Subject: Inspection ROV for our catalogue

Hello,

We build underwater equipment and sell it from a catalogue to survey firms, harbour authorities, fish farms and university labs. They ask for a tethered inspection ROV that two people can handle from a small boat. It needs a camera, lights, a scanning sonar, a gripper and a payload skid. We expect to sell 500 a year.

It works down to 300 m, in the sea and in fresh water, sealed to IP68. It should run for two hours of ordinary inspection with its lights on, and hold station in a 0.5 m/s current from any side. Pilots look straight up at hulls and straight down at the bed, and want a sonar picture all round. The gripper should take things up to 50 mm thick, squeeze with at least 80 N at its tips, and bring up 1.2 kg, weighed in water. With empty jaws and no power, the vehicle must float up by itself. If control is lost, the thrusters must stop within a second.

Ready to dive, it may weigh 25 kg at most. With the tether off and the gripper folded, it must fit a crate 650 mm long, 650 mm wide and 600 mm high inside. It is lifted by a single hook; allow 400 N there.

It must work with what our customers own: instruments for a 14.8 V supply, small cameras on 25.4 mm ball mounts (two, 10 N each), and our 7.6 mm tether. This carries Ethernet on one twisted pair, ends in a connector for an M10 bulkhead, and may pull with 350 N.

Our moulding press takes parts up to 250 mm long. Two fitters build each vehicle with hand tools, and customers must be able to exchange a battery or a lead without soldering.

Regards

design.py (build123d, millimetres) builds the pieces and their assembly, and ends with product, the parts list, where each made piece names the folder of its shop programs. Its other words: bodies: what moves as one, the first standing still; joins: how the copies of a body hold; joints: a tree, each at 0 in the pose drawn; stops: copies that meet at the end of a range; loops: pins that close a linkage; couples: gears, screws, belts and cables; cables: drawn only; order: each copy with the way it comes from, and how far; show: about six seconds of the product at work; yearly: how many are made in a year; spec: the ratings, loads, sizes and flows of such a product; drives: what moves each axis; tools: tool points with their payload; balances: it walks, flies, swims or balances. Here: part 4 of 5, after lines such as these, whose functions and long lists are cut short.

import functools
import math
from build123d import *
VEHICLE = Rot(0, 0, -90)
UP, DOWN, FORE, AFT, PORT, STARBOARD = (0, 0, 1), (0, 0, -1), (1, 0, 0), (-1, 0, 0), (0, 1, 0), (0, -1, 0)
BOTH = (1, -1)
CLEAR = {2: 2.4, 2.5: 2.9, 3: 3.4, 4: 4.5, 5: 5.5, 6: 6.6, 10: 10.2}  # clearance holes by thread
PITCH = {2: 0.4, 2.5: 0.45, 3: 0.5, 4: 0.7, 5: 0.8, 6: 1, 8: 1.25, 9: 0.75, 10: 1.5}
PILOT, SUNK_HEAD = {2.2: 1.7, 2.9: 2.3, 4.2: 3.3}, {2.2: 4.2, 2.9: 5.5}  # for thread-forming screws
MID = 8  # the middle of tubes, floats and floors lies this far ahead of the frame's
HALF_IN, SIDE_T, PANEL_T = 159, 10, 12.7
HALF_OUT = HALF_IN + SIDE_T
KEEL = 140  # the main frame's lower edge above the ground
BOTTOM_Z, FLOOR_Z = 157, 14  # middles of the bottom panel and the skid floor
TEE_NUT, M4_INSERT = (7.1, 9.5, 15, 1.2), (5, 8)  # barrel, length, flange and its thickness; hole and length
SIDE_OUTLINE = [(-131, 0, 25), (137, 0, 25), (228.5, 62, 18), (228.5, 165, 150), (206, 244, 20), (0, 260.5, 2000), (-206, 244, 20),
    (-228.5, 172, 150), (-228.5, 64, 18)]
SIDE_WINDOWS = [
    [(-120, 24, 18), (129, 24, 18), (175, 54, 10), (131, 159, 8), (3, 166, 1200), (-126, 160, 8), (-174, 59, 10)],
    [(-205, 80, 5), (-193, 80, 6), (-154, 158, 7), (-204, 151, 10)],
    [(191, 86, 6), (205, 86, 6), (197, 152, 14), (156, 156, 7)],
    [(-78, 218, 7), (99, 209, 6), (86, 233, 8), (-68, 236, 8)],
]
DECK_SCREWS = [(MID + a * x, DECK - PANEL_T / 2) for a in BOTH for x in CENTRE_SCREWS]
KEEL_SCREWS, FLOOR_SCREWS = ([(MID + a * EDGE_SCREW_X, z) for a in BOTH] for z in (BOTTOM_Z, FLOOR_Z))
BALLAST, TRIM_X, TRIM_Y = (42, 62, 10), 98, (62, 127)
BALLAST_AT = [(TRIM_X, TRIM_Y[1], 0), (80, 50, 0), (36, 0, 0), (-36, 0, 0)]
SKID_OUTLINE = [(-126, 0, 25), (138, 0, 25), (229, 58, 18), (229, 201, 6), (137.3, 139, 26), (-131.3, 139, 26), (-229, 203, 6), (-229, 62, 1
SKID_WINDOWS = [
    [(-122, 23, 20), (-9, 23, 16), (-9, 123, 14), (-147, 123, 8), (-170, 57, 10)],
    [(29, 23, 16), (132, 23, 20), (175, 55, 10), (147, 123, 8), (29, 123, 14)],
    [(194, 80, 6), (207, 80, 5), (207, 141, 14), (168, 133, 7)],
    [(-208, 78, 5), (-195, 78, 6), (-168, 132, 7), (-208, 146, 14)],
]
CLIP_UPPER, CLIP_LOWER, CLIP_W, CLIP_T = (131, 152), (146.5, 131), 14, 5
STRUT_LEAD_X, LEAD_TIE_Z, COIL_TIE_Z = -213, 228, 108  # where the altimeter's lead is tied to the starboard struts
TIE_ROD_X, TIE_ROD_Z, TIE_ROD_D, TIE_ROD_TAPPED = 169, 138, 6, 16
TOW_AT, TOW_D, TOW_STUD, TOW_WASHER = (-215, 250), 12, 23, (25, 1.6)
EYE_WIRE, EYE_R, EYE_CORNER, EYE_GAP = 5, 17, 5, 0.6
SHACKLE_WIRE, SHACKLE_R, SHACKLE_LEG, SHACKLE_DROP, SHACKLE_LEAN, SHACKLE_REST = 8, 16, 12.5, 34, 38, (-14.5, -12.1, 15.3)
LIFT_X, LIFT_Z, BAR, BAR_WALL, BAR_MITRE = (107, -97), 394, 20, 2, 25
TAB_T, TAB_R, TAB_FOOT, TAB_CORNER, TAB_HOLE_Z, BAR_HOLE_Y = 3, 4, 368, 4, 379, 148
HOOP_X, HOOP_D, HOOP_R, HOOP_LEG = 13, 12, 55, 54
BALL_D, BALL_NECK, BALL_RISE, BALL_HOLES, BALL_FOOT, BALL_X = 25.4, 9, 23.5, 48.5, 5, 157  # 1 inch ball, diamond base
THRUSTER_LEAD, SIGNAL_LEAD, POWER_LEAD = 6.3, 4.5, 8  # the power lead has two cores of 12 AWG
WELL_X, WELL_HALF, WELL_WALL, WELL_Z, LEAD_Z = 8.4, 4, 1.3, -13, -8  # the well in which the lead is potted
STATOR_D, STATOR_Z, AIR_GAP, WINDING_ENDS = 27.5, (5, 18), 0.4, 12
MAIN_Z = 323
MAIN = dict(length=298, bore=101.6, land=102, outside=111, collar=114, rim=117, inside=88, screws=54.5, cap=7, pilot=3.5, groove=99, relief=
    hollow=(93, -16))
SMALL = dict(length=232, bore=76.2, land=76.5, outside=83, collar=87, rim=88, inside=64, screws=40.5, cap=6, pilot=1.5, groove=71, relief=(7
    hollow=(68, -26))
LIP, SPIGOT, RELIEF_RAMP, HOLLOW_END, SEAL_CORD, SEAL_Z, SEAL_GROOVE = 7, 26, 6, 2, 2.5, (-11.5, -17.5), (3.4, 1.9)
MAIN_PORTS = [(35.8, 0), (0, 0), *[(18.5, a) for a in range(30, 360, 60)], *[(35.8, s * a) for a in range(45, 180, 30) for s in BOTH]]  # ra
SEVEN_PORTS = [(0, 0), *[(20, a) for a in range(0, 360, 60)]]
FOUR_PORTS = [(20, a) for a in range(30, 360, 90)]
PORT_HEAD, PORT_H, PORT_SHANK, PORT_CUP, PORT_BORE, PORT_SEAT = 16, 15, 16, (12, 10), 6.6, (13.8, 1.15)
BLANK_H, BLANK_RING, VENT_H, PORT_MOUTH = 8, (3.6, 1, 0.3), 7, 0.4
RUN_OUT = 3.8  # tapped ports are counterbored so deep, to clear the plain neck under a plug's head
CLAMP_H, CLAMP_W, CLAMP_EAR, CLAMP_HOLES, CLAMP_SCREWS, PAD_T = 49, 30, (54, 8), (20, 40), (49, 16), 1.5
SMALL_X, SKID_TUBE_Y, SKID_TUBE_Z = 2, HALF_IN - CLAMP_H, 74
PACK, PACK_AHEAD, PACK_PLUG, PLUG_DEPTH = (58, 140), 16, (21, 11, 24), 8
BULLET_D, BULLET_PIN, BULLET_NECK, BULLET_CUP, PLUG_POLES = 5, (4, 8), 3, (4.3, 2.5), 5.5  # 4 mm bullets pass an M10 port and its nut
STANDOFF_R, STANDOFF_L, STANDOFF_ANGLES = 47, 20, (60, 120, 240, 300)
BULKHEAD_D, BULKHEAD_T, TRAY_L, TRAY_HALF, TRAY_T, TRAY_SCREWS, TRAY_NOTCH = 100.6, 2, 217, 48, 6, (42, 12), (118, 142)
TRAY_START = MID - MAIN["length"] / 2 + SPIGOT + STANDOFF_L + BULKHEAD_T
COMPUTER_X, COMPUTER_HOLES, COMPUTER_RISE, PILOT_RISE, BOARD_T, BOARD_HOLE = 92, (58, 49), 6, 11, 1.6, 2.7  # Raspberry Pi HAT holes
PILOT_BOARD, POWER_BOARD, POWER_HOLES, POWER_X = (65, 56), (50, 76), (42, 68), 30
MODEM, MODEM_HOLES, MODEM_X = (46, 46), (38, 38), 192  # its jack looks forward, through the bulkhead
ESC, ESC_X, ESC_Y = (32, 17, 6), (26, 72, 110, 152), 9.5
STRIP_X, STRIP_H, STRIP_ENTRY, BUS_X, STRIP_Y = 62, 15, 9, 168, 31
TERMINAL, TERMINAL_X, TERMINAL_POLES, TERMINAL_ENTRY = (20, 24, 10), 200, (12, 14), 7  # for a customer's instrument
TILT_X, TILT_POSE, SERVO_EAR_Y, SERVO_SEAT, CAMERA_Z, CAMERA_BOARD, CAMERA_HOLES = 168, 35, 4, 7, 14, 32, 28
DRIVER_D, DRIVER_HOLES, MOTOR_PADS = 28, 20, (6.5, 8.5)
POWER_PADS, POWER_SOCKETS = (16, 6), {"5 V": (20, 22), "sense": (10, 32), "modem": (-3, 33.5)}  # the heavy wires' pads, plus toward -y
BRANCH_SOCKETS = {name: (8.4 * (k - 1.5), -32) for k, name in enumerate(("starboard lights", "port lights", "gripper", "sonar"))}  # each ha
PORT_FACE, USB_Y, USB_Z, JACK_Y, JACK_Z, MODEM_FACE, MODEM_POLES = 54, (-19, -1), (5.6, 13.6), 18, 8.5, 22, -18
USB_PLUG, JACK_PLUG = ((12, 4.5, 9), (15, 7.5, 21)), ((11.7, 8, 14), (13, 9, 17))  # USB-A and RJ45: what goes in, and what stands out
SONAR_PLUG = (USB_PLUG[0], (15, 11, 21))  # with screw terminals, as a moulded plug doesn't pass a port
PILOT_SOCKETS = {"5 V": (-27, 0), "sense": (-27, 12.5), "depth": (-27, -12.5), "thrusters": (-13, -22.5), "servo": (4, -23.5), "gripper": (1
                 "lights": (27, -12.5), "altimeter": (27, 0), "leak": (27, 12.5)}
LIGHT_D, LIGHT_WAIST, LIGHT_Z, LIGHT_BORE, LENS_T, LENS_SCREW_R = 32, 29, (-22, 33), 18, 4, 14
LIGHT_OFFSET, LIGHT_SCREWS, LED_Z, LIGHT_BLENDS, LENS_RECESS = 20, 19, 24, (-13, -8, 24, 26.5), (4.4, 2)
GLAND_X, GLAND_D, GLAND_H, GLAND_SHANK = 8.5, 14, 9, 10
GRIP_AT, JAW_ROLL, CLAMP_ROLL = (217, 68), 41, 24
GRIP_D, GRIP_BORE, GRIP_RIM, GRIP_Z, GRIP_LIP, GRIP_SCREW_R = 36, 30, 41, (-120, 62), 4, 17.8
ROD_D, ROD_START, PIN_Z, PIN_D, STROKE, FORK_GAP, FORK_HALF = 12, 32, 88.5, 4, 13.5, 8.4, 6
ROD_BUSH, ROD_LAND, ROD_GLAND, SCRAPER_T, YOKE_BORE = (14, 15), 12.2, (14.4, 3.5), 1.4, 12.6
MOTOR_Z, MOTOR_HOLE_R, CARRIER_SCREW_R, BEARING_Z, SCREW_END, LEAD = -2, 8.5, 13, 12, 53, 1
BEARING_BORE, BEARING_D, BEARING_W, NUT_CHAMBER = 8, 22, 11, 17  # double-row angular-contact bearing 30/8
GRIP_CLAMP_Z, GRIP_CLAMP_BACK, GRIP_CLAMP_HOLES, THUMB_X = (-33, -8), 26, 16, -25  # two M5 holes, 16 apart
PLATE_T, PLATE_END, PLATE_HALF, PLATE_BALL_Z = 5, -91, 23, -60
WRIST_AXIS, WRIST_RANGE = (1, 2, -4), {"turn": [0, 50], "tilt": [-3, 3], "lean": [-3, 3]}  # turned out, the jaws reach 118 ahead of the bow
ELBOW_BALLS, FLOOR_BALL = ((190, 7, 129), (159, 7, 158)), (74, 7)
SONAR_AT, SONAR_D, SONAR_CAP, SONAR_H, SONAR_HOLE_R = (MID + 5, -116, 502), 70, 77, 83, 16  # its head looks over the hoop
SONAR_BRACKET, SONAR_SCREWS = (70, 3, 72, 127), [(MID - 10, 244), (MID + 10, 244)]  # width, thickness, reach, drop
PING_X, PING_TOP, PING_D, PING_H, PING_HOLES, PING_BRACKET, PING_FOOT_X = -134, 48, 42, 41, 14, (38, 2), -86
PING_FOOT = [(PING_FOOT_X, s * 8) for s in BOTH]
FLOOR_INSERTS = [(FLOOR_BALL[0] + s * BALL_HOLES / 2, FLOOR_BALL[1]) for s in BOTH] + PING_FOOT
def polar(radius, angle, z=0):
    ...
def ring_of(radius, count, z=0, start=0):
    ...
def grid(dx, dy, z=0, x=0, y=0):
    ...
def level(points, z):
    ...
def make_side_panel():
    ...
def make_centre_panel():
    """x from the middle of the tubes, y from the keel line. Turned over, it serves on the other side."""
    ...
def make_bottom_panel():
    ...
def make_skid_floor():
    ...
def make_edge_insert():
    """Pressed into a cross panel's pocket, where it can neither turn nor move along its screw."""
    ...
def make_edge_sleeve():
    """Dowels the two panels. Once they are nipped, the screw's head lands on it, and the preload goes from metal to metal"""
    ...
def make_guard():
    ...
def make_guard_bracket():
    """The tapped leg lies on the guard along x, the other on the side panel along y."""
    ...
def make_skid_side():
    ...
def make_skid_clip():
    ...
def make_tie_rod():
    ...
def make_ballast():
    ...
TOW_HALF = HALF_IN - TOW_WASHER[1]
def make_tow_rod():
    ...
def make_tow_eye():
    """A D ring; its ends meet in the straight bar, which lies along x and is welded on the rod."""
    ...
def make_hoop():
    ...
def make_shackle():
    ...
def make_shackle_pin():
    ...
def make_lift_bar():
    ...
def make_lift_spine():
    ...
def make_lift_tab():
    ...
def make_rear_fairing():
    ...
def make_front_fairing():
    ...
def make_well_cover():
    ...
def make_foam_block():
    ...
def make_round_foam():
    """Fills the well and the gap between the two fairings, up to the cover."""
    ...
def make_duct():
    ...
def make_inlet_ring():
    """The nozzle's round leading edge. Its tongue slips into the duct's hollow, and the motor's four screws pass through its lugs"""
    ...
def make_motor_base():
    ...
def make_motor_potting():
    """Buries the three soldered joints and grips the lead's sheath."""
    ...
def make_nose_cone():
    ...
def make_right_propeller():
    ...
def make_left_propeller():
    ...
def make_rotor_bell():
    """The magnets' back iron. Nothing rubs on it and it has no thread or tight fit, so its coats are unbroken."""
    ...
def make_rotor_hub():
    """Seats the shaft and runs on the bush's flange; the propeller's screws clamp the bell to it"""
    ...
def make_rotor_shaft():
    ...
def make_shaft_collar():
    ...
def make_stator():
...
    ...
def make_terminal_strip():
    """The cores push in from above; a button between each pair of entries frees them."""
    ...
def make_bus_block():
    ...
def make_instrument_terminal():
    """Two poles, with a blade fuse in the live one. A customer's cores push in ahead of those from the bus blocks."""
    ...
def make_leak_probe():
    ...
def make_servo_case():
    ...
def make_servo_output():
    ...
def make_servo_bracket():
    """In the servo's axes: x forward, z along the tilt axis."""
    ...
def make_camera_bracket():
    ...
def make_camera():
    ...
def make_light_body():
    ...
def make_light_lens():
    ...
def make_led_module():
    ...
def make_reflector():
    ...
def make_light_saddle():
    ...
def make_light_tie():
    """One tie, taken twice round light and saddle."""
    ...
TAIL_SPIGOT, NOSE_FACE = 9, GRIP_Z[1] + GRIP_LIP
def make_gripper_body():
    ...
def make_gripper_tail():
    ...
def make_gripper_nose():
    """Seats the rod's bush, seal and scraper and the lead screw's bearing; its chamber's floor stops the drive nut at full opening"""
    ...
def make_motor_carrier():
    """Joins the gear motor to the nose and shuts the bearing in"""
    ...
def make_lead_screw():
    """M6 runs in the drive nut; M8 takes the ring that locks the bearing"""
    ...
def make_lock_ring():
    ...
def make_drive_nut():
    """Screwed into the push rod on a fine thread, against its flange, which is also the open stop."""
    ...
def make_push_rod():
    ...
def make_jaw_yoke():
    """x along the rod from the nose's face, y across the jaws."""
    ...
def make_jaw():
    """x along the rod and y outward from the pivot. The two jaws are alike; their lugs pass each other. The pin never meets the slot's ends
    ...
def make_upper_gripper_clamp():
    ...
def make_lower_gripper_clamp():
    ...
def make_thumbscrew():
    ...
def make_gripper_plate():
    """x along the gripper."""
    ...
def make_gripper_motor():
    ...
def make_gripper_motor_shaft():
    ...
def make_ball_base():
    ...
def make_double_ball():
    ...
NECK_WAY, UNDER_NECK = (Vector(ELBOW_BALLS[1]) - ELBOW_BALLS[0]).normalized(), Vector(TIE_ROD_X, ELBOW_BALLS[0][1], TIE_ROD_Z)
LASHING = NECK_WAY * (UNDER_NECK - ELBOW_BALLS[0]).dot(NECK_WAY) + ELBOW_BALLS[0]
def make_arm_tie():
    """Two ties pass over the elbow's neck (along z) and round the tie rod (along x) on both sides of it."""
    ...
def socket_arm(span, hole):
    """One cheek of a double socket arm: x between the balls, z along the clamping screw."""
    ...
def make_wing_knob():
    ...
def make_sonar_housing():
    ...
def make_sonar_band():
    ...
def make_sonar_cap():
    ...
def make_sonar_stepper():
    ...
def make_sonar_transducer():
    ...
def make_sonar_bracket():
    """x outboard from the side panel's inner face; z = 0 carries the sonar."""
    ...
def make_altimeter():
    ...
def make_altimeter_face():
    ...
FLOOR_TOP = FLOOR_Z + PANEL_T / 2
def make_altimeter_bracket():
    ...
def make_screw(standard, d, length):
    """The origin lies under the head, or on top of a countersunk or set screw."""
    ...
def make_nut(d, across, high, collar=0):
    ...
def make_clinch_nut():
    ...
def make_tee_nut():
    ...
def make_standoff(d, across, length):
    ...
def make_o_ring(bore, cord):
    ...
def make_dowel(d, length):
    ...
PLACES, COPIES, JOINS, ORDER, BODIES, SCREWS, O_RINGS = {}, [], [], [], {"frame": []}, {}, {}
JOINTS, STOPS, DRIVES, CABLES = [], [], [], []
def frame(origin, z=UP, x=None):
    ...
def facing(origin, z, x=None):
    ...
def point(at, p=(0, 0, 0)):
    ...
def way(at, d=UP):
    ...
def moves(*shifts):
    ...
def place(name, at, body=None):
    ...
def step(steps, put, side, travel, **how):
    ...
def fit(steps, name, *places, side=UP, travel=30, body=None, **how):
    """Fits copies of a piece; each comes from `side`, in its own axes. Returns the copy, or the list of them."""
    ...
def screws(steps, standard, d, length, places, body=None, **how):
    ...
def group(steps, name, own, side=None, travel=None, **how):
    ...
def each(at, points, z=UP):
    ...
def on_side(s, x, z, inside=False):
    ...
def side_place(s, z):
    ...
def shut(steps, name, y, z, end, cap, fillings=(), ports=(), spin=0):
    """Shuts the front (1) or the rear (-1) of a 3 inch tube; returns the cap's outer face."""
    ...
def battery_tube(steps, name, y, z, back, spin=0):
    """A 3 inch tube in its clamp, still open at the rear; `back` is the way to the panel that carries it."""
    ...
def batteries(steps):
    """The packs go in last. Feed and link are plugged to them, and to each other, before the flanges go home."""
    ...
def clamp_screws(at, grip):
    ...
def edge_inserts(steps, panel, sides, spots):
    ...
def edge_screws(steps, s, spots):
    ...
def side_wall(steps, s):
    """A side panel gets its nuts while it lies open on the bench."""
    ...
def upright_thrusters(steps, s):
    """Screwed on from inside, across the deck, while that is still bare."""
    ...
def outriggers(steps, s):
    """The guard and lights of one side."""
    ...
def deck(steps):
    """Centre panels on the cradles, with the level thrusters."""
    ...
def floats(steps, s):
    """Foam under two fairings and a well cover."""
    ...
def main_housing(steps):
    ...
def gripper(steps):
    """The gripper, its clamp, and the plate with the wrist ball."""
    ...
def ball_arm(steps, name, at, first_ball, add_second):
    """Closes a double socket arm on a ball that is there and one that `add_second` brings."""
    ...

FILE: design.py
def skid(steps):
    own = []
    floor = fit(own, "Skid floor", frame((MID, 0, FLOOR_Z), UP, FORE))
    edge_inserts(own, floor, BOTH, FLOOR_SCREWS)
    JOINS.extend([nut, floor, "press"] for nut in fit(own, "Insert M4", *[frame(p) for p in level(FLOOR_INSERTS, FLOOR_TOP)], travel=15))
    foot = frame((*FLOOR_BALL, FLOOR_TOP), UP, FORE)
    ball = fit(own, "Ball base", foot)
    screws(own, "ISO7045", 4, 16, each(foot, [(s * BALL_HOLES / 2, 0, BALL_FOOT) for s in BOTH]))
    elbow = frame(ELBOW_BALLS[0], NECK_WAY, PORT)
    # Lashed to the tie rod, the elbow stays put; the wrist is set by hand, and the short arm's knob clamps it
    ball = ball_arm(own, "Long arm", LONG_ARM, ball, lambda: fit(own, "Double ball", elbow, side=FORE))
    ball_arm(own, "Short arm", SHORT_ARM, ball, lambda: gripper(own))
    fit(own, "Altimeter bracket", VEHICLE)
    screws(own, "ISO7380", 4, 12, [frame(p) for p in level(PING_FOOT, FLOOR_TOP + PING_BRACKET[1])])
    ping = frame((PING_X, 0, PING_TOP), UP, FORE)
    step(own, [place("Altimeter", ping), place("Altimeter face", ping)], way(ping, AFT), 50)
    screws(own, "ISO7380", 3, 6, each(ping, grid(PING_HOLES, PING_HOLES, PING_BRACKET[1])))
    for s in (-1, 1):
        wall, name = [], SIDES[s]
        fit(wall, "Skid side", side_place(s, 0))
        clamp = battery_tube(wall, name + " battery", s * SKID_TUBE_Y, SKID_TUBE_Z, (0, s, 0))
        screws(wall, "ISO4762", 4, 16, clamp_screws(clamp, SIDE_T))
        for a in BOTH:
            upper, lower = (Vector(MID + a * x, s * HALF_IN, z) for x, z in (CLIP_UPPER, CLIP_LOWER))
            fit(wall, "Skid clip", frame((upper + lower) / 2, (0, -s, 0), upper - lower))
        screws(wall, "ISO7380", 5, 16, [on_side(s, MID + a * CLIP_LOWER[0], CLIP_LOWER[1]) for a in BOTH])
        group(own, name + " skid side", wall, way(VEHICLE, (0, s, 0)), 120)
        edge_screws(own, s, FLOOR_SCREWS)
        if s < 0:
            fit(own, "Tie rod", *[frame((a * TIE_ROD_X, 0, TIE_ROD_Z), PORT) for a in BOTH], travel=320)
        screws(own, "ISO4762", 4, 20, [on_side(s, a * TIE_ROD_X, TIE_ROD_Z) for a in BOTH])
    tie = fit(own, "Arm tie", frame(LASHING, NECK_WAY, PORT), in_place="tied")
    JOINS.extend([tie, piece, "tie"] for piece in (ball, "Tie rod-1"))
    group(steps, "skid", own, way(VEHICLE, DOWN), 100)
    screws(steps, "ISO7380", 5, 16, [on_side(s, MID + a * CLIP_UPPER[0], CLIP_UPPER[1]) for a in BOTH for s in BOTH])


def tow_bar(steps):
    own, at = [], frame((TOW_AT[0], 0, TOW_AT[1]), UP, PORT)
    bar = fit(own, "Tow rod", frame((TOW_AT[0], 0, TOW_AT[1]), PORT))
    eye = fit(own, "Tow eye", at * Pos(0, 0, (TOW_D + EYE_WIRE) / 2))
    flanges = fit(own, "Tow washer", *[frame((TOW_AT[0], s * TOW_HALF, TOW_AT[1]), (0, s, 0)) for s in BOTH])
    JOINS.extend([piece, bar, "weld"] for piece in (eye, *flanges))  # TIG
    hang = frame((TOW_AT[0], 0, TOW_AT[1]), UP, STARBOARD) * Rot(-SHACKLE_LEAN, 0, 0) * Pos(SHACKLE_REST)
    shackle = fit(own, "Shackle", hang, turn={"at": point(at), "axis": way(VEHICLE, PORT), "angle": 90 - SHACKLE_LEAN},
        path=moves((0, 0, 5), (50, 0, 0)))
    JOINS.append([shackle, eye, "linked"])
    fit(own, "Shackle pin", hang * facing((SHACKLE_LEG + 4.2, 0, -SHACKLE_DROP), FORE, UP), travel=40)
    group(steps, "tow bar", own, way(VEHICLE, PORT), 40)


def lifting_frame(steps):
    own, z = [], LIFT_Z + BAR / 2
    spine = fit(own, "Lift spine", frame((sum(LIFT_X) / 2, 0, z), UP, FORE))
    for x, a in zip(LIFT_X, BOTH):
        bar = fit(own, "Lift bar", frame((x, 0, z), UP, (0, a, 0)), side=(0, -1, 0))
        tabs = fit(own, "Lift tab", *[frame((x, s * HALF_OUT, LIFT_Z), UP, (0, -s, 0)) for s in BOTH], side=AFT)
        JOINS.extend([bar, piece, "weld"] for piece in (spine, *tabs))  # TIG
    JOINS.append([fit(own, "Hoop", frame((HOOP_X, 0, LIFT_Z + BAR), UP, FORE)), spine, "weld"])
    group(steps, "lifting frame", own, way(VEHICLE), 100)
    screws(steps, "ISO7380", 5, 14, [on_side(s, x, TAB_HOLE_Z) * Pos(0, 0, TAB_T) for x in LIFT_X for s in BOTH])


def sonar(steps):
    own, at = [], frame(SONAR_AT, UP, FORE)
    bracket = fit(own, "Sonar bracket", frame((MID, -HALF_IN, SONAR_AT[2]), UP, STARBOARD))
    for nut in fit(own, "Clinch nut M5", *[frame((x, SONAR_BRACKET[1] - HALF_IN, KEEL + h), PORT) for x, h in SONAR_SCREWS], travel=10):
        JOINS.append([nut, bracket, "press"])
    step(own, [place(name, at) for name in ("Sonar housing", "Sonar band", "Sonar cap", "Sonar stepper")] + [place("Sonar transducer", at,
        "sonar head")], way(at), 20)
    screws(own, "ISO7380", 3, 8, each(at, ring_of(SONAR_HOLE_R, 4, -SONAR_BRACKET[1], 45), DOWN))
    group(steps, "sonar", own, way(at), 40)
    screws(steps, "ISO7380", 5, 16, [on_side(-1, x, KEEL + h) for x, h in SONAR_SCREWS])
    JOINTS.append({"name": "sonar scan", "type": "hinge", "on": "frame", "moves": "sonar head", "at": point(at, (0, 0, 44)), "axis": way(at)})
    DRIVES.append({"joint": "sonar scan", "by": ["Sonar stepper-1", "Sonar transducer-1"], "rated": 0.04, "peak": 0.07, "speed": 110})


THRUSTERS, LIGHT_GLANDS, SKID_CAPS, LOOPS, SIDES = {}, {}, {}, [], {1: "port", -1: "starboard"}
MAIN_FILLINGS = ("tether", "signal", "signal", "thruster", "depth", "power", "thruster", "vent", *["thruster"] * 6, "blank", "signal", "signal",
    "signal")
SERIES_PAIR = frame((SMALL_X - SMALL["length"] / 2 + 20, 20 - SKID_TUBE_Y, SKID_TUBE_Z - BULLET_PAIR / 2))
SERVO = frame((TILT_X, SERVO_EAR_Y, MAIN_Z), PORT, FORE)
GRIP, GRIP_CLAMP = (frame((GRIP_AT[0], 0, GRIP_AT[1]), PORT, (-polar(1, roll)[0], 0, polar(1, roll)[1])) for roll in (JAW_ROLL, CLAMP_ROLL))
PLATE = GRIP_CLAMP * facing((GRIP_CLAMP_BACK, 0, 0), FORE, UP)
WRIST_BALL = (VEHICLE.inverse() * PLATE * Pos(PLATE_BALL_Z, 0, PLATE_T + BALL_RISE)).position
SHOULDER_BALL = Vector(*FLOOR_BALL, FLOOR_TOP + BALL_RISE)
LONG_SPAN, SHORT_SPAN = (SHOULDER_BALL - ELBOW_BALLS[1]).length, (WRIST_BALL - ELBOW_BALLS[0]).length
LONG_ARM = frame((SHOULDER_BALL + ELBOW_BALLS[1]) / 2, PORT, Vector(ELBOW_BALLS[1]) - SHOULDER_BALL)
FOREARM = Vector(ELBOW_BALLS[0]) - WRIST_BALL
SHORT_ARM = frame(WRIST_BALL + FOREARM / 2, FOREARM.cross(Vector(-polar(1, 34)[0], 0, polar(1, 34)[1])), FOREARM)


def keel(steps):
    own, bottom = [], frame((MID, 0, BOTTOM_Z), UP, FORE)
    edge_inserts(own, fit(own, "Bottom panel", bottom), BOTH, KEEL_SCREWS)
    weights = [bottom * facing((x, y, -PANEL_T / 2), DOWN, polar(1, angle)) for x, y, angle in BALLAST_AT]
    fit(own, "Ballast", *weights)
    screws(own, "TAPPING", 4.2, 19, [at * Pos(0, 0, BALLAST[2]) for at in weights])
    z = BOTTOM_Z + PANEL_T / 2 + CLAMP_H
    screws(own, "ISO4762", 4, 20, clamp_screws(battery_tube(own, "spare tube", 0, z, DOWN, 30), PANEL_T))
    shut(own, "spare tube rear", 0, z, -1, "Seven port cap", ("vent", *["blank"] * 6), SEVEN_PORTS)
    shoe = fit(own, "Camera shoe", frame((SMALL_X + SMALL["length"] / 2 + LIP + SMALL["cap"], 0, z - 16), FORE, UP))
    JOINS.append([shoe, "Plain cap-1", "glue"])
    group(steps, "keel", own, way(VEHICLE, PORT), 60)
    edge_screws(steps, -1, KEEL_SCREWS)


def lay_out():
    steps = []
    side_wall(steps, -1)
    keel(steps)
    deck(steps)
    tow_bar(steps)
    for s in (-1, 1):
        if s > 0:
            side_wall(steps, s)
            edge_screws(steps, s, KEEL_SCREWS + DECK_SCREWS)
        fit(steps, "Washer M6", on_side(s, *TOW_AT))
        fit(steps, "Lock nut M6", on_side(s, *TOW_AT) * Pos(0, 0, 1.6))
        upright_thrusters(steps, s)
    for s in (-1, 1):
        outriggers(steps, s)
        floats(steps, s)
    skid(steps)
    sonar(steps)
    main_housing(steps)  # now that every lead which ends in its cap is at hand
    batteries(steps)
    lifting_frame(steps)
    for name, z, strut in (("Lead tie", LEAD_TIE_Z, "Side panel-1"), ("Coil tie", COIL_TIE_Z, "Skid side-1")):
        JOINS.append([fit(steps, name, frame((0, 0, z), UP, FORE), in_place="tied"), strut, "tie"])
    ORDER.extend(steps)


lay_out()


# ======== Cables: each runs along a chain of corners in the vehicle's axes, in the widest bends that these allow

def cable(d, corners, finish="black rubber", start="frame", end="frame"):
    """`start` and `end` are the bodies that carry its two ends."""
    spots = [Vector(point(VEHICLE, p)) for p in corners]
    legs = [b - a for a, b in zip(spots, spots[1:])]
    room = [leg.length / (1 if k in (0, len(legs) - 1) else 2) for k, leg in enumerate(legs)]
    marks = [(spots[0], legs[0])]
    for k, corner in enumerate(spots[1:-1]):
        reach = min(room[k], room[k + 1])
        marks += [(corner - legs[k].normalized() * reach, legs[k]), (corner + legs[k + 1].normalized() * reach, legs[k + 1])]
    marks.append((spots[-1], legs[-1]))
    marks = [mark for mark, after in zip(marks, marks[1:]) if (after[0] - mark[0]).length > 1] + marks[-1:]
    held = min(2, len(marks) // 2)
    owners = [start] * held + ["frame"] * (len(marks) - 2 * held) + [end] * held
    CABLES.append({"d": d, "finish": finish, "through": [[o, [round(v, 2) for v in p], [round(v, 3) for v in w.normalized()]] for o,
        (p, w) in zip(owners, marks)]})


def local(at, *points):
    return [tuple(point(VEHICLE.inverse() * at, p)) for p in points]


def mirrored(s, *points):
    return [(x, s * y, z) for x, y, z in points]


def on_tray(*points):
    return [(TRAY_START + x, y, MAIN_Z + z) for x, y, z in points]


CAP_FACE = MID - MAIN["length"] / 2 - LIP - MAIN["cap"]
PHASE_CORE, SUPPLY_CORE, PACK_CORE, BUS_CORE = 2.5, 2.7, 3.2, 4.6  # 16, 14, 12 and 8 AWG
RED, BLACK, WHITE, BLUE, GREEN, YELLOW = (colour + " rubber" for colour in ("red", "black", "white", "#2a62b8", "#2f8a4a", "#e0c020"))
PAIR, PHASES = ((-1, RED), (1, BLACK)), ((-1, BLUE), (0, WHITE), (1, GREEN))
TRIPLE = (*PAIR, (0, YELLOW))
PILOT_TOP = TRAY_T / 2 + COMPUTER_RISE + 2 * BOARD_T + PILOT_RISE
POWER_TOP = TRAY_T / 2 + COMPUTER_RISE + BOARD_T
USB_TAIL, USB_LEVEL, JACK_LEVEL = COMPUTER_X + PORT_FACE + USB_PLUG[1][2], POWER_TOP - BOARD_T + USB_Z[1], POWER_TOP - BOARD_T + JACK_Z


def at_port(number, *xs):
    radius, angle = MAIN_PORTS[number]
    up, across, _ = polar(radius, angle)
    return [(x, across, MAIN_Z + up) for x in xs]


def plug(socket, rise=12):
    """The last two corners on the way into a socket of the autopilot."""
    x, y = PILOT_SOCKETS[socket]
    return [(COMPUTER_X + x, y, PILOT_TOP + 4 + rise), (COMPUTER_X + x, y, PILOT_TOP + 4)]


def aside(y, corners):
    return [(a, b + y, c) for a, b, c in corners]


def ribbon(d, corners, colours):
    """Cores side by side."""
    for k, colour in enumerate(colours):
        cable(d, aside(1.1 * d * (k - (len(colours) - 1) / 2), corners), colour)


def through_cap(number, y=0, z=0):
    """A core's way from the potting to the room behind the tray."""
    return [(a, b + y, c + z) for a, b, c in at_port(number, CAP_FACE - 7, CAP_FACE + 6, CAP_FACE + 30)]


def power_socket(x, y):
    """The last two corners on the way into a socket of the power board."""
    return [(POWER_X + x, y, POWER_TOP + 19), (POWER_X + x, y, POWER_TOP + 7)]


def into_hull(corners, number, turn_x, inside, fed=None, signals=(YELLOW,), start="frame"):
    """A signal lead: its sheath ends in a port's potting, and its cores go on to the tray; `fed` names its fused socket on the power board."""
    cable(SIGNAL_LEAD, corners + at_port(number, turn_x, CAP_FACE - 7), start=start)
    ribbon(1, through_cap(number) + on_tray(*inside), signals)
    for pole, colour in PAIR if fed else ():
        x, y = BRANCH_SOCKETS[fed]
        lane = x / 2 - 22 + 0.7 * pole
        cable(1.3, through_cap(number, 1.8 * pole) + on_tray((-14, lane, 24), (4, lane, 27), *power_socket(x + 1.25 * pole, y)), colour)


def strip_pole(thruster_index, phase):
    return STRIP_X + 30 * (thruster_index - 1.5) + 10 * phase


def thruster_leads(s):
    left = s < 0
    ways = {  # thruster: reach from the hub, corners, port, where it turns to the port
        7: (60, [(-168, 169, 283), (-196, 141, 281), (-242, 95, 270), (-238, 34, 284)], 6 if left else 3, -216),
        3: (65, [(-222, 146, 291), (-227, 76, 288)], 12 + left, -212),
        1: (55, [(20, 130, 297), (-40, 139, 298.5), (-226, 139, 298.5), (-230, 80, 302)], 10 + left, -217),
        5: (60, [(58, 152, 293), (-10, 153, 297), (-236, 153, 297), (-240, 85, 308)], 8 + left, -224),
    }
    for k, (number, (reach, corners, port_number, turn_x)) in enumerate(ways.items()):
        start = local(THRUSTERS[number + (s > 0)], (WINDING_ENDS + 2.3, 0, LEAD_Z), (reach, 0, LEAD_Z))
        cable(THRUSTER_LEAD, start + mirrored(s, *corners) + at_port(port_number, turn_x, CAP_FACE - 7))
        for phase, colour in PHASES:
            pole, lane = strip_pole(k, phase), (21 - 3 * k + 2.5 * phase, -28 - 2.5 * k)
            inside = mirrored(s, (-17, *lane), (pole - 8, *lane), (pole, STRIP_Y + 5, -30), (pole, STRIP_Y + 5, -TRAY_T / 2 - STRIP_H + STRIP_ENTRY))
            cable(PHASE_CORE, through_cap(port_number, 1.5 * s * phase, 1.7 - 2.6 * abs(phase)) + on_tray(*inside), colour)


def controller_leads(s):
    """Phases to the strip, supply from both bus blocks, and pulses from the autopilot."""
    face = -TRAY_T / 2 - ESC[2]
    for k, x in enumerate(ESC_X):
        screw = BUS_X + 9 * k - 13.5
        for phase, colour in PHASES:
            pad, pole = (x + 8 + 2.5 * phase, 5), (strip_pole(k, phase), STRIP_Y - 5)
            cable(PHASE_CORE, on_tray(*mirrored(s, (*pad, face), (*pad, -26), (*pole, -26), (*pole, -TRAY_T / 2 - STRIP_H + STRIP_ENTRY))), colour)
        for bus, colour in PAIR:
            y, z = s * ESC_Y + 3 * bus, -19 - 2.7 * k
            run = [(x - 11, y, face), (x - 11, y, z)] + [(screw - 22, y, z)] * (screw - x > 30)
            cable(SUPPLY_CORE, on_tray(*run, (screw + 2 * s, bus * STRIP_Y, z - 6), (screw + 2 * s, bus * STRIP_Y, -TRAY_T / 2 - 12)), colour)
        gap = TRAY_NOTCH[0] + 5 + 1.5 * k
        header = (COMPUTER_X + PILOT_SOCKETS["thrusters"][0] + 2.54 * (2 * k + (s > 0) - 3.5), PILOT_SOCKETS["thrusters"][1])
        over = mirrored(s, (gap, 44.5, 14), (gap - 8, 30, PILOT_TOP + 14))
        ribbon(0.9, on_tray(*mirrored(s, (x + 13, 13, face), (x + 13, 13, -17), (gap, 15, -19), (gap, 43, -19)), *over, (*header, PILOT_TOP + 17),
            (*header, PILOT_TOP + 8)), (BLACK, WHITE))


def light_leads(s):
    (upper, lower), swung = LIGHT_GLANDS[s], f"{SIDES[s]} light"
    out = lambda gland, reach: local(gland, (0, 0, 4), (0, 0, reach))
    cable(SIGNAL_LEAD, out(lower[1], 45) + mirrored(s, (96, 174, 275), (96, 174, 325), (112, 178, 358)) + out(upper[1], 34)[::-1], start=swung)
    rear = [(-215, 154, 289.5), (-221, 75, 280)] if s < 0 else [(-214, 154, 289.5), (-218, 70, 296)]
    inside = mirrored(s, (-14, 14, 26), (50, 14, 34), (COMPUTER_X - 8, 4, PILOT_TOP + 16)) + plug("lights")
    into_hull(out(lower[0], 50) + mirrored(s, (95, 160, 272), (50, 154, 289.5), *rear), 15 if s < 0 else 2, -200, inside, fed=swung + "s", start=swung)
    for gland, other, body in ((*upper[::-1], "frame"), (*lower, swung), (*lower[::-1], swung)):  # inside each light
        inward, driver = (gland.inverse() * other).position.Y / 3, LIGHT_Z[0] - LED_Z + 5
        for k, colour in TRIPLE:
            way_in = [(1.3 * k, y, z) for y, z in ((0, 4), (0, -GLAND_SHANK - 8), (inward, driver + 10), (inward, driver))]
            cable(1.2, local(gland, *way_in), colour, body, body)


def payload_leads():
    x, z = GRIP_AT
    tail = GRIP_Z[0] - GRIP_LIP
    corners = [(x, tail - 7, z), (x, -155.5, z), (203, -155.5, 120), (190, -152, 205), (140, -155, 286), (70, -133, 299), (-214, -132, 299),
        (-216, -66, 296)]
    into_hull(corners, 1, -194, [(-14, 0, 24), (60, 0, 37), *plug("gripper")], fed="gripper", start="wrist")
    board = GRIP_Z[0] + TAIL_SPIGOT + PILOT_RISE
    for k, colour in ((1, RED), (0, BLACK), (-1, YELLOW)):
        cable(1.3, local(GRIP, (1.4 * k, 0, tail - 7), (1.4 * k, 0, board - 7), (4.2 * k, 0, board - 3), (4.2 * k, 0, board)), colour, "wrist",
            "wrist")
    for s, colour in PAIR:
        cable(1.4, local(GRIP, (s * MOTOR_PADS[0], MOTOR_PADS[1], board + BOARD_T), (s * MOTOR_PADS[0], MOTOR_PADS[1], board + 12),
            (0, s * 7.25, MOTOR_Z - 68), (0, s * 7.25, MOTOR_Z - 56)), colour, "wrist", "wrist")
    x, y, z = SONAR_AT
    gland = (x - SONAR_D / 2 - 11, y, z + 16)
    corners = [gland, (-60, y, z + 16), (-56, -148, 440), (-58, -150, 391), (-116, -152, 388), (-120, -120, 393), (-116, -58, 391), (-165, -70, 396),
        (-160, -140, 399), (-200, -152, 380), (-219, -154, 335), (-223, -152, 272), (-233, -95, 264), (-207, -50, 276)]
    into_hull(corners, 17, -194, [(-14, -6, -36), (100, -4, -40), (TRAY_NOTCH[1] - 5, -30, -30), (TRAY_NOTCH[1] - 5, -45, -14),
        (TRAY_NOTCH[1] - 5, -45, 12), (182, -34, USB_LEVEL), (182, USB_Y[0], USB_LEVEL), (USB_TAIL, USB_Y[0], USB_LEVEL)], fed="sonar",
        signals=(WHITE, GREEN))
    gland = (PING_X, -PING_D / 2 - 13, PING_TOP - 14)
    x, wall = STRUT_LEAD_X, SIGNAL_LEAD / 2 + 0.1 - HALF_IN
    coil = [(x - SIGNAL_LEAD, wall, 75), (x - SIGNAL_LEAD, wall, 144), (-182, -152, 144), (-182, -152, 66), (x, wall, 66)]  # its spare length
    corners = [gland, (PING_X, -62, gland[2] - 2), (-168, -98, 2.5), (-190, -135, 2.5), (-203, -150, 50), *coil, (x, wall, 215), (x, wall, 236),
        (-201, -152, 246), (-201, -146, 268), (-203, -80, 264), (-205, -25, 270)]
    into_hull(corners, 16, -196, [(-14, 6, -36), (100, 4, -40), (TRAY_NOTCH[1] - 5, 30, -30), (TRAY_NOTCH[1] - 5, 45, -14),
        (TRAY_NOTCH[1] - 5, 45, 12), (125, 30, 36), *plug("altimeter", 14)], signals=(RED, WHITE, GREEN, BLACK))


def power_leads():
    skid_port = lambda s, spot, *zs: local(SKID_CAPS[s], *[(*polar(*spot)[:2], z) for z in zs])
    cable(POWER_LEAD, at_port(5, CAP_FACE - 7, -218) + [(-246, -55, 225), (-247, -96, 120), (-222, -120, 38)] + skid_port(-1, FOUR_PORTS[1], 52, 7))
    cable(POWER_LEAD, skid_port(-1, FOUR_PORTS[3], 7, 62) + [(-280, -55, 4.5), (-280, 85, 4.5)] + skid_port(1, SEVEN_PORTS[2], 80, 7))
    cup = BULLET_PAIR + BULLET_CUP[1]
    pack = cup + PACK_PLUG[2] - PLUG_DEPTH - SMALL["cap"] - LIP - SPIGOT - PACK_ROOM - PACK_AHEAD
    core = lambda s, spot, k: aside(PACK_CORE / 2 * k, skid_port(s, spot, 7, 7 - PORT_SHANK, -7 - PORT_SHANK))
    pole = lambda s, k: [(x, s * SKID_TUBE_Y + PLUG_POLES * k, SKID_TUBE_Z) for x, _, _ in skid_port(s, (0, 0), pack + 7, pack)]
    feed, link = FOUR_PORTS[1], FOUR_PORTS[3]
    # In series: the feed's plus, the starboard pack, the link's plus, the port pack, and back by the link's minus, which plugs into the feed's
    cable(PACK_CORE, core(-1, feed, -1) + pole(-1, -1), RED)
    cable(PACK_CORE, core(-1, link, -1) + pole(-1, 1), RED)
    for spot, end, away in ((feed, -BULLET_CUP[1], -10), (link, cup, 10)):
        cable(PACK_CORE, core(-1, spot, 1) + local(SERIES_PAIR, (0, 0, end + away), (0, 0, end)), BLACK)
    for k, colour in PAIR:
        cable(PACK_CORE, core(1, SEVEN_PORTS[2], k) + pole(1, k), colour)
    x, y = POWER_PADS
    for s, colour in PAIR:  # plus and minus keep together, and pass the compass on the tray's far side
        near = s * PACK_CORE / 2
        cable(PACK_CORE, through_cap(5, near) + on_tray((-14, s * y, 37), (POWER_X - x, s * y, 37), (POWER_X - x, s * y, POWER_TOP + cup)), colour)
        near, screw = BUS_CORE / 2, BUS_X - 22.5
        cable(BUS_CORE, on_tray(*mirrored(s, (POWER_X + x, y, POWER_TOP - BOARD_T), (POWER_X + x, y, -14), (POWER_X + x + 4, near, -45),
            (screw - 4, near, -45), (screw, STRIP_Y, -32), (screw, STRIP_Y, -TRAY_T / 2 - 12))), colour)
        screw, pole_x, pole_y = BUS_X + 22.5, TERMINAL_X - TERMINAL_POLES[0] / 2, TERMINAL_POLES[1] / 2
        cable(SUPPLY_CORE, on_tray(*mirrored(s, (screw, STRIP_Y, -TRAY_T / 2 - 12), (screw, STRIP_Y, -26), (pole_x, pole_y, -26),
            (pole_x, pole_y, -TRAY_T / 2 - TERMINAL[2] + TERMINAL_ENTRY))), colour)
        socket_x, socket_y = POWER_SOCKETS["modem"]
        cable(1.4, on_tray(*power_socket(socket_x + 1.25 * s, socket_y)[::-1], (60, 34 + 0.8 * s, 28), (160, 32 + 0.8 * s, 30),
            (MODEM_X - 4 + 2 * s, MODEM_POLES, 38), (MODEM_X - 4 + 2 * s, MODEM_POLES, POWER_TOP + 9.4)), colour)


def signal_leads():
    for socket, d, colours in (("5 V", 2, (RED, BLACK)), ("sense", 1, (YELLOW, WHITE, BLACK))):
        x, y = POWER_SOCKETS[socket]
        corners = [(POWER_X + x, y, POWER_TOP + 4), (POWER_X + x, y, PILOT_TOP + 18), *plug(socket, 14)]
        ribbon(d, on_tray(*corners), colours)
    ribbon(1, at_port(4, CAP_FACE + PORT_SHANK + 4, CAP_FACE + 32) + on_tray((-14, 20, 20), (30, 10, 34), *plug("depth")), (RED, GREEN, WHITE, BLACK))
    ribbon(1.2, at_port(0, CAP_FACE + PORT_SHANK, CAP_FACE + 32) + on_tray((-14, 0, 36), (90, 0, 46), (MODEM_X + 4, MODEM_POLES, 38),
        (MODEM_X + 4, MODEM_POLES, POWER_TOP + 9.4)), (BLUE, WHITE))
    out = JACK_PLUG[1][2]
    bend = MODEM_X + MODEM_FACE + out + JACK_Y / 2
    cable(3, on_tray(*level([(COMPUTER_X + PORT_FACE + out, JACK_Y), (bend, JACK_Y), (bend, 0), (bend - JACK_Y / 2, 0)], JACK_LEVEL)))
    ahead, rear = TRAY_L + BULKHEAD_T, -BULKHEAD_T
    for x, near in ((rear + 5.5, 20), (ahead - 5.5, 200)):  # leak probes
        ribbon(0.9, on_tray((x, 0, -45), (near, -14, -44), (TRAY_NOTCH[0] + 2, -36, -30), (TRAY_NOTCH[0] + 2, -46, -12), (TRAY_NOTCH[0] + 2, -46, 12),
            (TRAY_NOTCH[0] + 8, -26, PILOT_TOP + 16), *plug("leak")), (RED, BLACK))
    ribbon(1, local(SERVO, (-16.7, 0, -12)) + on_tray((ahead + 22, -8, 0), (ahead + 16, -14, 20), (ahead - 12, -16, 28), *plug("servo")),
        (YELLOW, RED, BLACK))
    back = local(SERVO * Rot(0, 0, -TILT_POSE), (CAMERA_Z - 22, 0, -SERVO_EAR_Y - 17), (CAMERA_Z + 5, 0, -SERVO_EAR_Y - 17))
    cable(2, on_tray((USB_TAIL, USB_Y[1], USB_LEVEL), (178, USB_Y[1], USB_LEVEL), (190, -11, 31), (ahead + 8, -24, 22), (ahead + 16, -30, -8)) + back,
        BLACK, end="camera")


for side in BOTH:
    thruster_leads(side)
    controller_leads(side)
    light_leads(side)
payload_leads()
power_leads()
signal_leads()


def copies(name, shape):
    return [at * shape for at in PLACES[name]]


def hardware(name):
    return copies(name, make_screw(*SCREWS[name]) if name in SCREWS else make_o_ring(*O_RINGS[name]))


if __name__ == "__main__":
    assembly = Compound(children=[
        *copies("Side panel", make_side_panel()),  # Side panel
        *copies("Centre panel", make_centre_panel()),  # Centre panel

        *copies("Bottom panel", make_bottom_panel()),  # Bottom panel
        *copies("Guard", make_guard()),  # Guard
        *copies("Skid side", make_skid_side()),  # Skid side
        *copies("Skid floor", make_skid_floor()),  # Skid floor
        *copies("Edge insert", make_edge_insert()),  # Edge insert
        *copies("Edge sleeve", make_edge_sleeve()),  # Edge sleeve
        *copies("Guard bracket", make_guard_bracket()),  # Guard bracket
        *copies("Skid clip", make_skid_clip()),  # Skid clip
        *copies("Tie rod", make_tie_rod()),  # Tie rod
        *copies("Ballast", make_ballast()),  # Ballast
        *copies("Tow rod", make_tow_rod()),  # Tow rod
        *copies("Tow eye", make_tow_eye()),  # Tow eye
        *copies("Lift bar", make_lift_bar()),  # Lift bar
        *copies("Lift spine", make_lift_spine()),  # Lift spine
        *copies("Lift tab", make_lift_tab()),  # Lift tab
        *copies("Hoop", make_hoop()),  # Hoop
        *copies("Front fairing", make_front_fairing()),  # Front fairing
        *copies("Rear fairing", make_rear_fairing()),  # Rear fairing
        *copies("Well cover", make_well_cover()),  # Well cover
        *copies("Foam block", make_foam_block()),  # Foam block
        *copies("Round foam", make_round_foam()),  # Round foam
        *copies("Duct", make_duct()),  # Duct
        *copies("Inlet ring", make_inlet_ring()),  # Inlet ring
        *copies("Motor base", make_motor_base()),  # Motor base
        *copies("Nose cone", make_nose_cone()),  # Nose cone
        *copies("Right propeller", make_right_propeller()),  # Right propeller
        *copies("Left propeller", make_left_propeller()),  # Left propeller
        *copies("Rotor bell", make_rotor_bell()),  # Rotor bell
        *copies("Rotor hub", make_rotor_hub()),  # Rotor hub
        *copies("Rotor shaft", make_rotor_shaft()),  # Rotor shaft
        *copies("Shaft collar", make_shaft_collar()),  # Shaft collar
        *copies("Main tube", make_main_tube()),  # Main tube
        *copies("Main flange", make_main_flange()),  # Main flange
        *copies("Main cap", make_main_cap()),  # Main cap
        *copies("Dome", make_dome()),  # Dome
        *copies("Dome ring", make_dome_ring()),  # Dome ring
        *copies("Cradle", make_cradle()),  # Cradle
        *copies("Tube clip", make_tube_clip()),  # Tube clip
        *copies("Battery tube", make_battery_tube()),  # Battery tube
        *copies("Battery flange", make_battery_flange()),  # Battery flange
        *copies("Plain cap", make_plain_cap()),  # Plain cap
        *copies("Seven port cap", make_seven_port_cap()),  # Seven port cap
        *copies("Four port cap", make_four_port_cap()),  # Four port cap
        *copies("Tube clamp", make_tube_clamp()),  # Tube clamp
        *copies("Penetrator", make_penetrator()),  # Penetrator
        *copies("Power penetrator", make_penetrator()),  # Power penetrator
        *copies("Gripper penetrator", make_penetrator()),  # Gripper penetrator
        *copies("Blank", make_blank()),  # Blank
        *copies("Vent bolt", make_vent_bolt()),  # Vent bolt
        *copies("Vent plug", make_vent_plug()),  # Vent plug
        *copies("Tray", make_tray()),  # Tray
        *copies("Bulkhead", make_bulkhead()),  # Bulkhead
        *copies("Servo bracket", make_servo_bracket()),  # Servo bracket
        *copies("Camera bracket", make_camera_bracket()),  # Camera bracket
        *copies("Autopilot board", make_autopilot_board()),  # Autopilot board
        *copies("Power board", make_power_board()),  # Power board
        *copies("Gripper board", make_gripper_board()),  # Gripper board
        *copies("Light body", make_light_body()),  # Light body
        *copies("Light lens", make_light_lens()),  # Light lens
        *copies("Light gland", make_light_gland()),  # Light gland
        *copies("Light saddle", make_light_saddle()),  # Light saddle
        *copies("Gripper body", make_gripper_body()),  # Gripper body
        *copies("Gripper nose", make_gripper_nose()),  # Gripper nose
        *copies("Gripper tail", make_gripper_tail()),  # Gripper tail
        *copies("Motor carrier", make_motor_carrier()),  # Motor carrier
        *copies("Lead screw", make_lead_screw()),  # Lead screw
        *copies("Lock ring", make_lock_ring()),  # Lock ring
        *copies("Drive nut", make_drive_nut()),  # Drive nut
        *copies("Push rod", make_push_rod()),  # Push rod
        *copies("Jaw yoke", make_jaw_yoke()),  # Jaw yoke
        *copies("Jaw", make_jaw()),  # Jaw
        *copies("Upper gripper clamp", make_upper_gripper_clamp()),  # Upper gripper clamp
        *copies("Lower gripper clamp", make_lower_gripper_clamp()),  # Lower gripper clamp
        *copies("Thumbscrew", make_thumbscrew()),  # Thumbscrew
        *copies("Gripper plate", make_gripper_plate()),  # Gripper plate
        *copies("Sonar bracket", make_sonar_bracket()),  # Sonar bracket
        *copies("Altimeter bracket", make_altimeter_bracket()),  # Altimeter bracket
        *copies("Stator", make_stator()),  # Stator
        *copies("Magnet ring", make_magnet_ring()),  # Magnet ring
        *copies("Bush", make_bush()),  # Bush
        *copies("Insert", sleeve(4, 3, -4, 0)),  # Insert
        *copies("Port nut", make_nut(10, 14, 5)),  # Port nut
        *copies("Motor potting", make_motor_potting()),  # Motor potting
        *copies("Thruster potting", sleeve(PORT_CUP[0] - 0.05, 6.4, PORT_H - PORT_CUP[1], PORT_H - 0.5)),  # Thruster potting
        *copies("Power potting", sleeve(PORT_CUP[0] - 0.05, POWER_LEAD + 0.1, PORT_H - PORT_CUP[1], PORT_H - 0.5)),  # Power potting
        *copies("Signal potting", sleeve(PORT_CUP[0] - 0.05, 4.6, PORT_H - PORT_CUP[1], PORT_H - 0.5)),  # Signal potting
        *copies("Gland potting", gland_potting(SIGNAL_LEAD + 0.1)),  # Gland potting
        *copies("Blind potting", gland_potting(0)),  # Blind potting
        *copies("Tether tail", make_tether_tail()),  # Tether tail
        *copies("Relief valve", make_relief_valve()),  # Relief valve
        *copies("Depth sensor", make_depth_sensor()),  # Depth sensor
        *copies("Main locking cord", locking_cord(MAIN)),  # Main locking cord
        *copies("Small locking cord", locking_cord(SMALL)),  # Small locking cord
        *copies("Clamp pad", make_clamp_pad()),  # Clamp pad
        *copies("Battery pack", make_battery_pack()),  # Battery pack
        *copies("Battery plug", make_battery_plug()),  # Battery plug
        *copies("Bullet pin", make_bullet_pin()),  # Bullet pin
        *copies("Bullet socket", make_bullet_socket()),  # Bullet socket
        *copies("Pull strap", make_pull_strap()),  # Pull strap
        *copies("Front pack pad", pack_pad(PACK_ROOM - PACK_AHEAD)),  # Front pack pad
        *copies("Rear pack pad", pack_pad(PACK_ROOM + PACK_AHEAD)),  # Rear pack pad
        *copies("Camera shoe", make_camera_shoe()),  # Camera shoe
        *copies("Computer", make_computer()),  # Computer
        *copies("Tether modem", make_tether_modem()),  # Tether modem
        *copies("USB plug", make_plug(USB_PLUG)),  # USB plug
        *copies("Sonar plug", make_plug(SONAR_PLUG)),  # Sonar plug
        *copies("Ethernet plug", make_plug(JACK_PLUG)),  # Ethernet plug
        *copies("Speed controller", make_speed_controller()),  # Speed controller
        *copies("Controller tie", make_controller_tie()),  # Controller tie
        *copies("Light tie", make_light_tie()),  # Light tie
        *copies("Arm tie", make_arm_tie()),  # Arm tie
        *copies("Lead tie", strut_tie(SIDE_OUTLINE[-1][0], SIDE_WINDOWS[1][3][0] - 0.8, 1, 2.5)),  # Lead tie
        *copies("Coil tie", strut_tie(SKID_OUTLINE[-1][0], SKID_WINDOWS[3][0][0], 2, 4.8)),  # Coil tie
        *copies("Terminal strip", make_terminal_strip()),  # Terminal strip
        *copies("Bus block", make_bus_block()),  # Bus block
        *copies("Instrument terminal", make_instrument_terminal()),  # Instrument terminal
        *copies("Leak probe", make_leak_probe()),  # Leak probe
        *copies("Servo case", make_servo_case()),  # Servo case
        *copies("Servo output", make_servo_output()),  # Servo output
        *copies("Camera", make_camera()),  # Camera
        *copies("Standoff M2.5x6", make_standoff(2.5, 5, COMPUTER_RISE)),  # Standoff M2.5x6
        *copies("Standoff M2.5x11", make_standoff(2.5, 5, PILOT_RISE)),  # Standoff M2.5x11
        *copies("Standoff M3x20", make_standoff(3, 5.5, STANDOFF_L)),  # Standoff M3x20
        *copies("LED module", make_led_module()),  # LED module
        *copies("Reflector", make_reflector()),  # Reflector
        *copies("Gripper motor", make_gripper_motor()),  # Gripper motor
        *copies("Gripper motor shaft", make_gripper_motor_shaft()),  # Gripper motor shaft
        *copies("Bearing inner ring", sleeve(12.5, BEARING_BORE, 0, BEARING_W)),  # Bearing inner ring
        *copies("Bearing outer ring", sleeve(BEARING_D, 12.6, 0, BEARING_W)),  # Bearing outer ring
        *copies("Rod bush", sleeve(ROD_BUSH[0] + 0.04, ROD_D, -ROD_BUSH[1], 0)),  # Rod bush
        *copies("Rod scraper", sleeve(ROD_GLAND[0] - 0.04, ROD_D - 0.04, -SCRAPER_T, 0)),  # Rod scraper
        *copies("Jaw pin", make_dowel(PIN_D, 2 * FORK_HALF)),  # Jaw pin
        *copies("Ball base", make_ball_base()),  # Ball base
        *copies("Double ball", make_double_ball()),  # Double ball
        *copies("Long arm cheek", socket_arm(LONG_SPAN, CLEAR[6])),  # Long arm cheek
        *copies("Long arm nut cheek", socket_arm(LONG_SPAN, 6)),  # Long arm nut cheek
        *copies("Short arm cheek", socket_arm(SHORT_SPAN, CLEAR[6])),  # Short arm cheek
        *copies("Short arm nut cheek", socket_arm(SHORT_SPAN, 6)),  # Short arm nut cheek
        *copies("Wing knob", make_wing_knob()),  # Wing knob
        *copies("Sonar housing", make_sonar_housing()),  # Sonar housing
        *copies("Sonar band", make_sonar_band()),  # Sonar band
        *copies("Sonar cap", make_sonar_cap()),  # Sonar cap
        *copies("Sonar stepper", make_sonar_stepper()),  # Sonar stepper
        *copies("Sonar transducer", make_sonar_transducer()),  # Sonar transducer
        *copies("Altimeter", make_altimeter()),  # Altimeter
        *copies("Altimeter face", make_altimeter_face()),  # Altimeter face
        *copies("Shackle", make_shackle()),  # Shackle
        *copies("Shackle pin", make_shackle_pin()),  # Shackle pin
        *copies("Tee nut M5", make_tee_nut()),  # Tee nut M5
        *copies("Insert M4", sleeve(M4_INSERT[0], 4, -M4_INSERT[1], 0)),  # Insert M4
        *copies("Clinch nut M5", make_clinch_nut()),  # Clinch nut M5
        *copies("Tow washer", sleeve(TOW_WASHER[0], 6.4, 0, TOW_WASHER[1])),  # Tow washer
        *copies("Washer M6", sleeve(12, 6.4, 0, 1.6)),  # Washer M6
        *copies("Lock nut M6", make_nut(6, 10, 5.2, 7)),  # Lock nut M6
        *copies("Nut M4", make_nut(4, 7, 3.2)),  # Nut M4
        *hardware("Button screw M2.5x8"),  # Button screw M2.5x8
        *hardware("Button screw M3x14"),  # Button screw M3x14
        *hardware("Button screw M3x16"),  # Button screw M3x16
        *hardware("Button screw M3x6"),  # Button screw M3x6
        *hardware("Button screw M3x8"),  # Button screw M3x8
        *hardware("Button screw M4x12"),  # Button screw M4x12
        *hardware("Button screw M5x12"),  # Button screw M5x12
        *hardware("Button screw M5x16"),  # Button screw M5x16
        *hardware("Button screw M5x14"),  # Button screw M5x14
        *hardware("Button screw M5x25"),  # Button screw M5x25
        *hardware("Cap screw M2.5x12"),  # Cap screw M2.5x12
        *hardware("Cap screw M2x18"),  # Cap screw M2x18
        *hardware("Cap screw M2x5"),  # Cap screw M2x5
        *hardware("Cap screw M2x6"),  # Cap screw M2x6
        *hardware("Cap screw M3x10"),  # Cap screw M3x10
        *hardware("Cap screw M3x12"),  # Cap screw M3x12
        *hardware("Cap screw M3x14"),  # Cap screw M3x14
        *hardware("Cap screw M3x16"),  # Cap screw M3x16
        *hardware("Cap screw M3x6"),  # Cap screw M3x6
        *hardware("Cap screw M3x8"),  # Cap screw M3x8
        *hardware("Cap screw M4x14"),  # Cap screw M4x14
        *hardware("Cap screw M4x16"),  # Cap screw M4x16
        *hardware("Cap screw M4x20"),  # Cap screw M4x20
        *hardware("Countersunk screw 2.2x8"),  # Countersunk screw 2.2x8
        *hardware("Countersunk screw 2.9x9.5"),  # Countersunk screw 2.9x9.5
        *hardware("Pan screw M2.5x6"),  # Pan screw M2.5x6
        *hardware("Pan screw M2.5x8"),  # Pan screw M2.5x8
        *hardware("Pan screw M4x10"),  # Pan screw M4x10
        *hardware("Pan screw M4x12"),  # Pan screw M4x12
        *hardware("Pan screw M4x16"),  # Pan screw M4x16
        *hardware("Set screw M3x3"),  # Set screw M3x3
        *hardware("Set screw M3x4"),  # Set screw M3x4
        *hardware("Tapping screw 2.2x6.5"),  # Tapping screw 2.2x6.5
        *hardware("Tapping screw 2.2x9.5"),  # Tapping screw 2.2x9.5
        *hardware("Tapping screw 2.9x13"),  # Tapping screw 2.9x13
        *hardware("Tapping screw 2.9x19"),  # Tapping screw 2.9x19
        *hardware("Tapping screw 4.2x19"),  # Tapping screw 4.2x19
        *hardware("O ring 10x1.5"),  # O ring 10x1.5
        *hardware("O ring 11.5x1.5"),  # O ring 11.5x1.5
        *hardware("O ring 20x1.5"),  # O ring 20x1.5
        *hardware("O ring 26.5x2"),  # O ring 26.5x2
        *hardware("O ring 69x2"),  # O ring 69x2
        *hardware("O ring 6x1.5"),  # O ring 6x1.5
        *hardware("O ring 72x2.5"),  # O ring 72x2.5
        *hardware("O ring 8x1.2"),  # O ring 8x1.2
        *hardware("O ring 97x2"),  # O ring 97x2
        *hardware("O ring 98x2.5"),  # O ring 98x2.5
    ])


def thread(male, d, start, end, pitch=None):
    return {"male": male, "d": d, "pitch": pitch or PITCH[d], "from": list(start), "to": list(end)}


def made(name, material, finish, folder=None, **more):
    return {name: {"folder": folder or name.lower().replace(" ", "_"), "material": material, "finish": finish, **more}}


def bought(name, material, finish, grams, **more):
    return {"bought": name, "material": material, "finish": finish, "grams": grams, **more}


def standoff(d, length, grams):
    threads = [thread(True, d, (0, 0, 0), (0, 0, -6)), thread(False, d, (0, 0, length), (0, 0, length - min(6, length - 1)))]
    return bought(f"male-female hexagon standoff M{d} x {length} + 6, brass", "brass", "brass", grams, threads=threads)


def screw_entry(standard, d, length):
    if standard == "CSK":
        return bought(f"countersunk thread-forming screw {d} x {length}", *STAINLESS.values(), round(d * d * length / 155, 2),
            threads=[thread(True, d, (0, 0, (d - SUNK_HEAD[d]) / 2), (0, 0, -length), -1)])
    return {"bought": f"{standard} {'' if standard == 'TAPPING' else 'M'}{d}x{length}", **STAINLESS}


STAINLESS = {"material": "stainless steel 316", "finish": "stainless steel"}
SERVO_NAME = "hobby servo micro 13 g, metal gears, 0.18 N m, 5 V, with horn"
MOTOR_NAME = "high-power brushed motor with gearbox, 22 mm, 12 V, 500 rpm, 0.1 N m rated, 0.6 N m stalled at 4 A"
BEARING_NAME = "double-row angular-contact ball bearing 30/8-2Z, 8 x 22 x 11, 2.6 kN static"
OUTRUNNER_NAME = "frameless outrunner motor 32 x 13, 12 teeth, 14 poles, potted for water, 490 KV, 6 to 20 V, 25 A, 350 W"
SONAR_NAME = "scanning sonar 750 kHz, beam 25 degrees high, with stepper motor, 300 m, 11 to 25 V 5 W"
PING_NAME = "echo sounder altimeter 115 kHz, 300 m, 5 V 0.5 W"
REACH = {"wrist.turn": WRIST_RANGE["turn"][1], "wrist.tilt": 0, "wrist.lean": 0}
AHEAD = {f"thruster {n}": 1080 for n in range(1, 5)}
DIVE = {f"thruster {n}": 1080 for n in range(5, 9)}

product = {
    "name": "Inspection ROV, eight thrusters, with payload skid",
    "yearly": 500,
    "pieces": {
        # "foam" in the floats is rigid polyurethane of 288 kg/m3, rated for 300 m
        **made("Side panel", "HDPE", "black plastic"),
        **made("Centre panel", "HDPE", "black plastic"),
        **made("Bottom panel", "HDPE", "black plastic"),
        **made("Guard", "HDPE", "black plastic"),
        **made("Skid side", "HDPE", "black plastic"),
        **made("Skid floor", "HDPE", "black plastic"),
        **made("Edge insert", "aluminium 6061-T6", "black anodised"),
        **made("Edge sleeve", "stainless steel 316", "stainless steel"),
        **made("Guard bracket", "aluminium 6061-T6", "black anodised"),
        **made("Skid clip", "aluminium 6061-T6", "black anodised"),
        **made("Tie rod", "aluminium 6061-T6", "black anodised"),
        **made("Ballast", "stainless steel 316", "stainless steel"),
        **made("Tow rod", "stainless steel 316", "stainless steel"),
        **made("Tow eye", "stainless steel 316", "stainless steel"),
        **made("Lift bar", "aluminium 6063-T6", "aluminium"),
        **made("Lift spine", "aluminium 6063-T6", "aluminium"),
        **made("Lift tab", "aluminium 5052-H32", "aluminium"),
        **made("Hoop", "aluminium 6061-T6", "aluminium"),
        **made("Front fairing", "ASA", "#f2c40f plastic"),
        **made("Rear fairing", "ASA", "#f2c40f plastic"),
        **made("Well cover", "ASA", "#f2c40f plastic"),
        **made("Foam block", "foam", "#d9c98a plastic"),
        **made("Round foam", "foam", "#d9c98a plastic"),
        **made("Duct", "PC", "black plastic"),
        **made("Inlet ring", "PC", "black plastic"),
        **made("Motor base", "PC", "black plastic"),
        **made("Nose cone", "PC", "black plastic"),
        **made("Right propeller", "PC", "#182338 plastic"),
        **made("Left propeller", "PC", "#182338 plastic"),
        **made("Rotor bell", "free-cutting steel 11SMnPb30", "dark grey paint"),
        **made("Rotor hub", "stainless steel 316", "stainless steel"),
        **made("Rotor shaft", "stainless steel 316", "stainless steel"),
        **made("Shaft collar", "stainless steel 316", "stainless steel"),
        **made("Main tube", "aluminium 6061-T6", "black anodised"),
        **made("Main flange", "aluminium 6061-T6", "black anodised"),
        **made("Main cap", "aluminium 6061-T6", "black anodised"),
        **made("Dome", "PC", "clear"),
        **made("Dome ring", "aluminium 6061-T6", "black anodised"),
        **made("Cradle", "aluminium 6061-T6", "black anodised"),
        **made("Tube clip", "aluminium 5052-H32", "black anodised"),
        **made("Battery tube", "aluminium 6061-T6", "black anodised"),
        **made("Battery flange", "aluminium 6061-T6", "black anodised"),
        **made("Plain cap", "aluminium 6061-T6", "black anodised"),
        **made("Seven port cap", "aluminium 6061-T6", "black anodised"),
        **made("Four port cap", "aluminium 6061-T6", "black anodised"),
        **made("Tube clamp", "aluminium 6061-T6", "black anodised"),
        **made("Penetrator", "aluminium 6061-T6", "#c22f35 anodised", threads=[thread(True, 10, (0, 0, -1.5), (0, 0, -PORT_SHANK))]),
        **made("Power penetrator", "aluminium 6061-T6", "black anodised", folder="penetrator",
            threads=[thread(True, 10, (0, 0, -1.5), (0, 0, -PORT_SHANK))]),
        **made("Gripper penetrator", "aluminium 6061-T6", "#22a7c4 anodised", folder="penetrator",
            threads=[thread(True, 10, (0, 0, -1.5), (0, 0, -PORT_SHANK))]),
        **made("Blank", "aluminium 6061-T6", "#c22f35 anodised", threads=[thread(True, 10, (0, 0, -1.5), (0, 0, -PORT_SHANK))]),
        **made("Vent bolt", "aluminium 6061-T6", "#c22f35 anodised",
            threads=[thread(True, 10, (0, 0, -1.5), (0, 0, -PORT_SHANK)), thread(False, 6, (0, 0, VENT_H - RUN_OUT), (0, 0, -4))]),
        **made("Vent plug", "aluminium 6061-T6", "#c22f35 anodised", threads=[thread(True, 6, (0, 0, -1.5), (0, 0, -9))]),
        **made("Tray", "ABS", "black plastic"),
        **made("Bulkhead", "aluminium 5052-H32", "black anodised"),
        **made("Servo bracket", "PA12", "black plastic"),
        **made("Camera bracket", "PA12", "black plastic"),
        **made("Autopilot board", "FR4", "#1d3f8f plastic"),
        **made("Power board", "FR4", "#1d3f8f plastic"),
        **made("Gripper board", "FR4", "#1d3f8f plastic"),
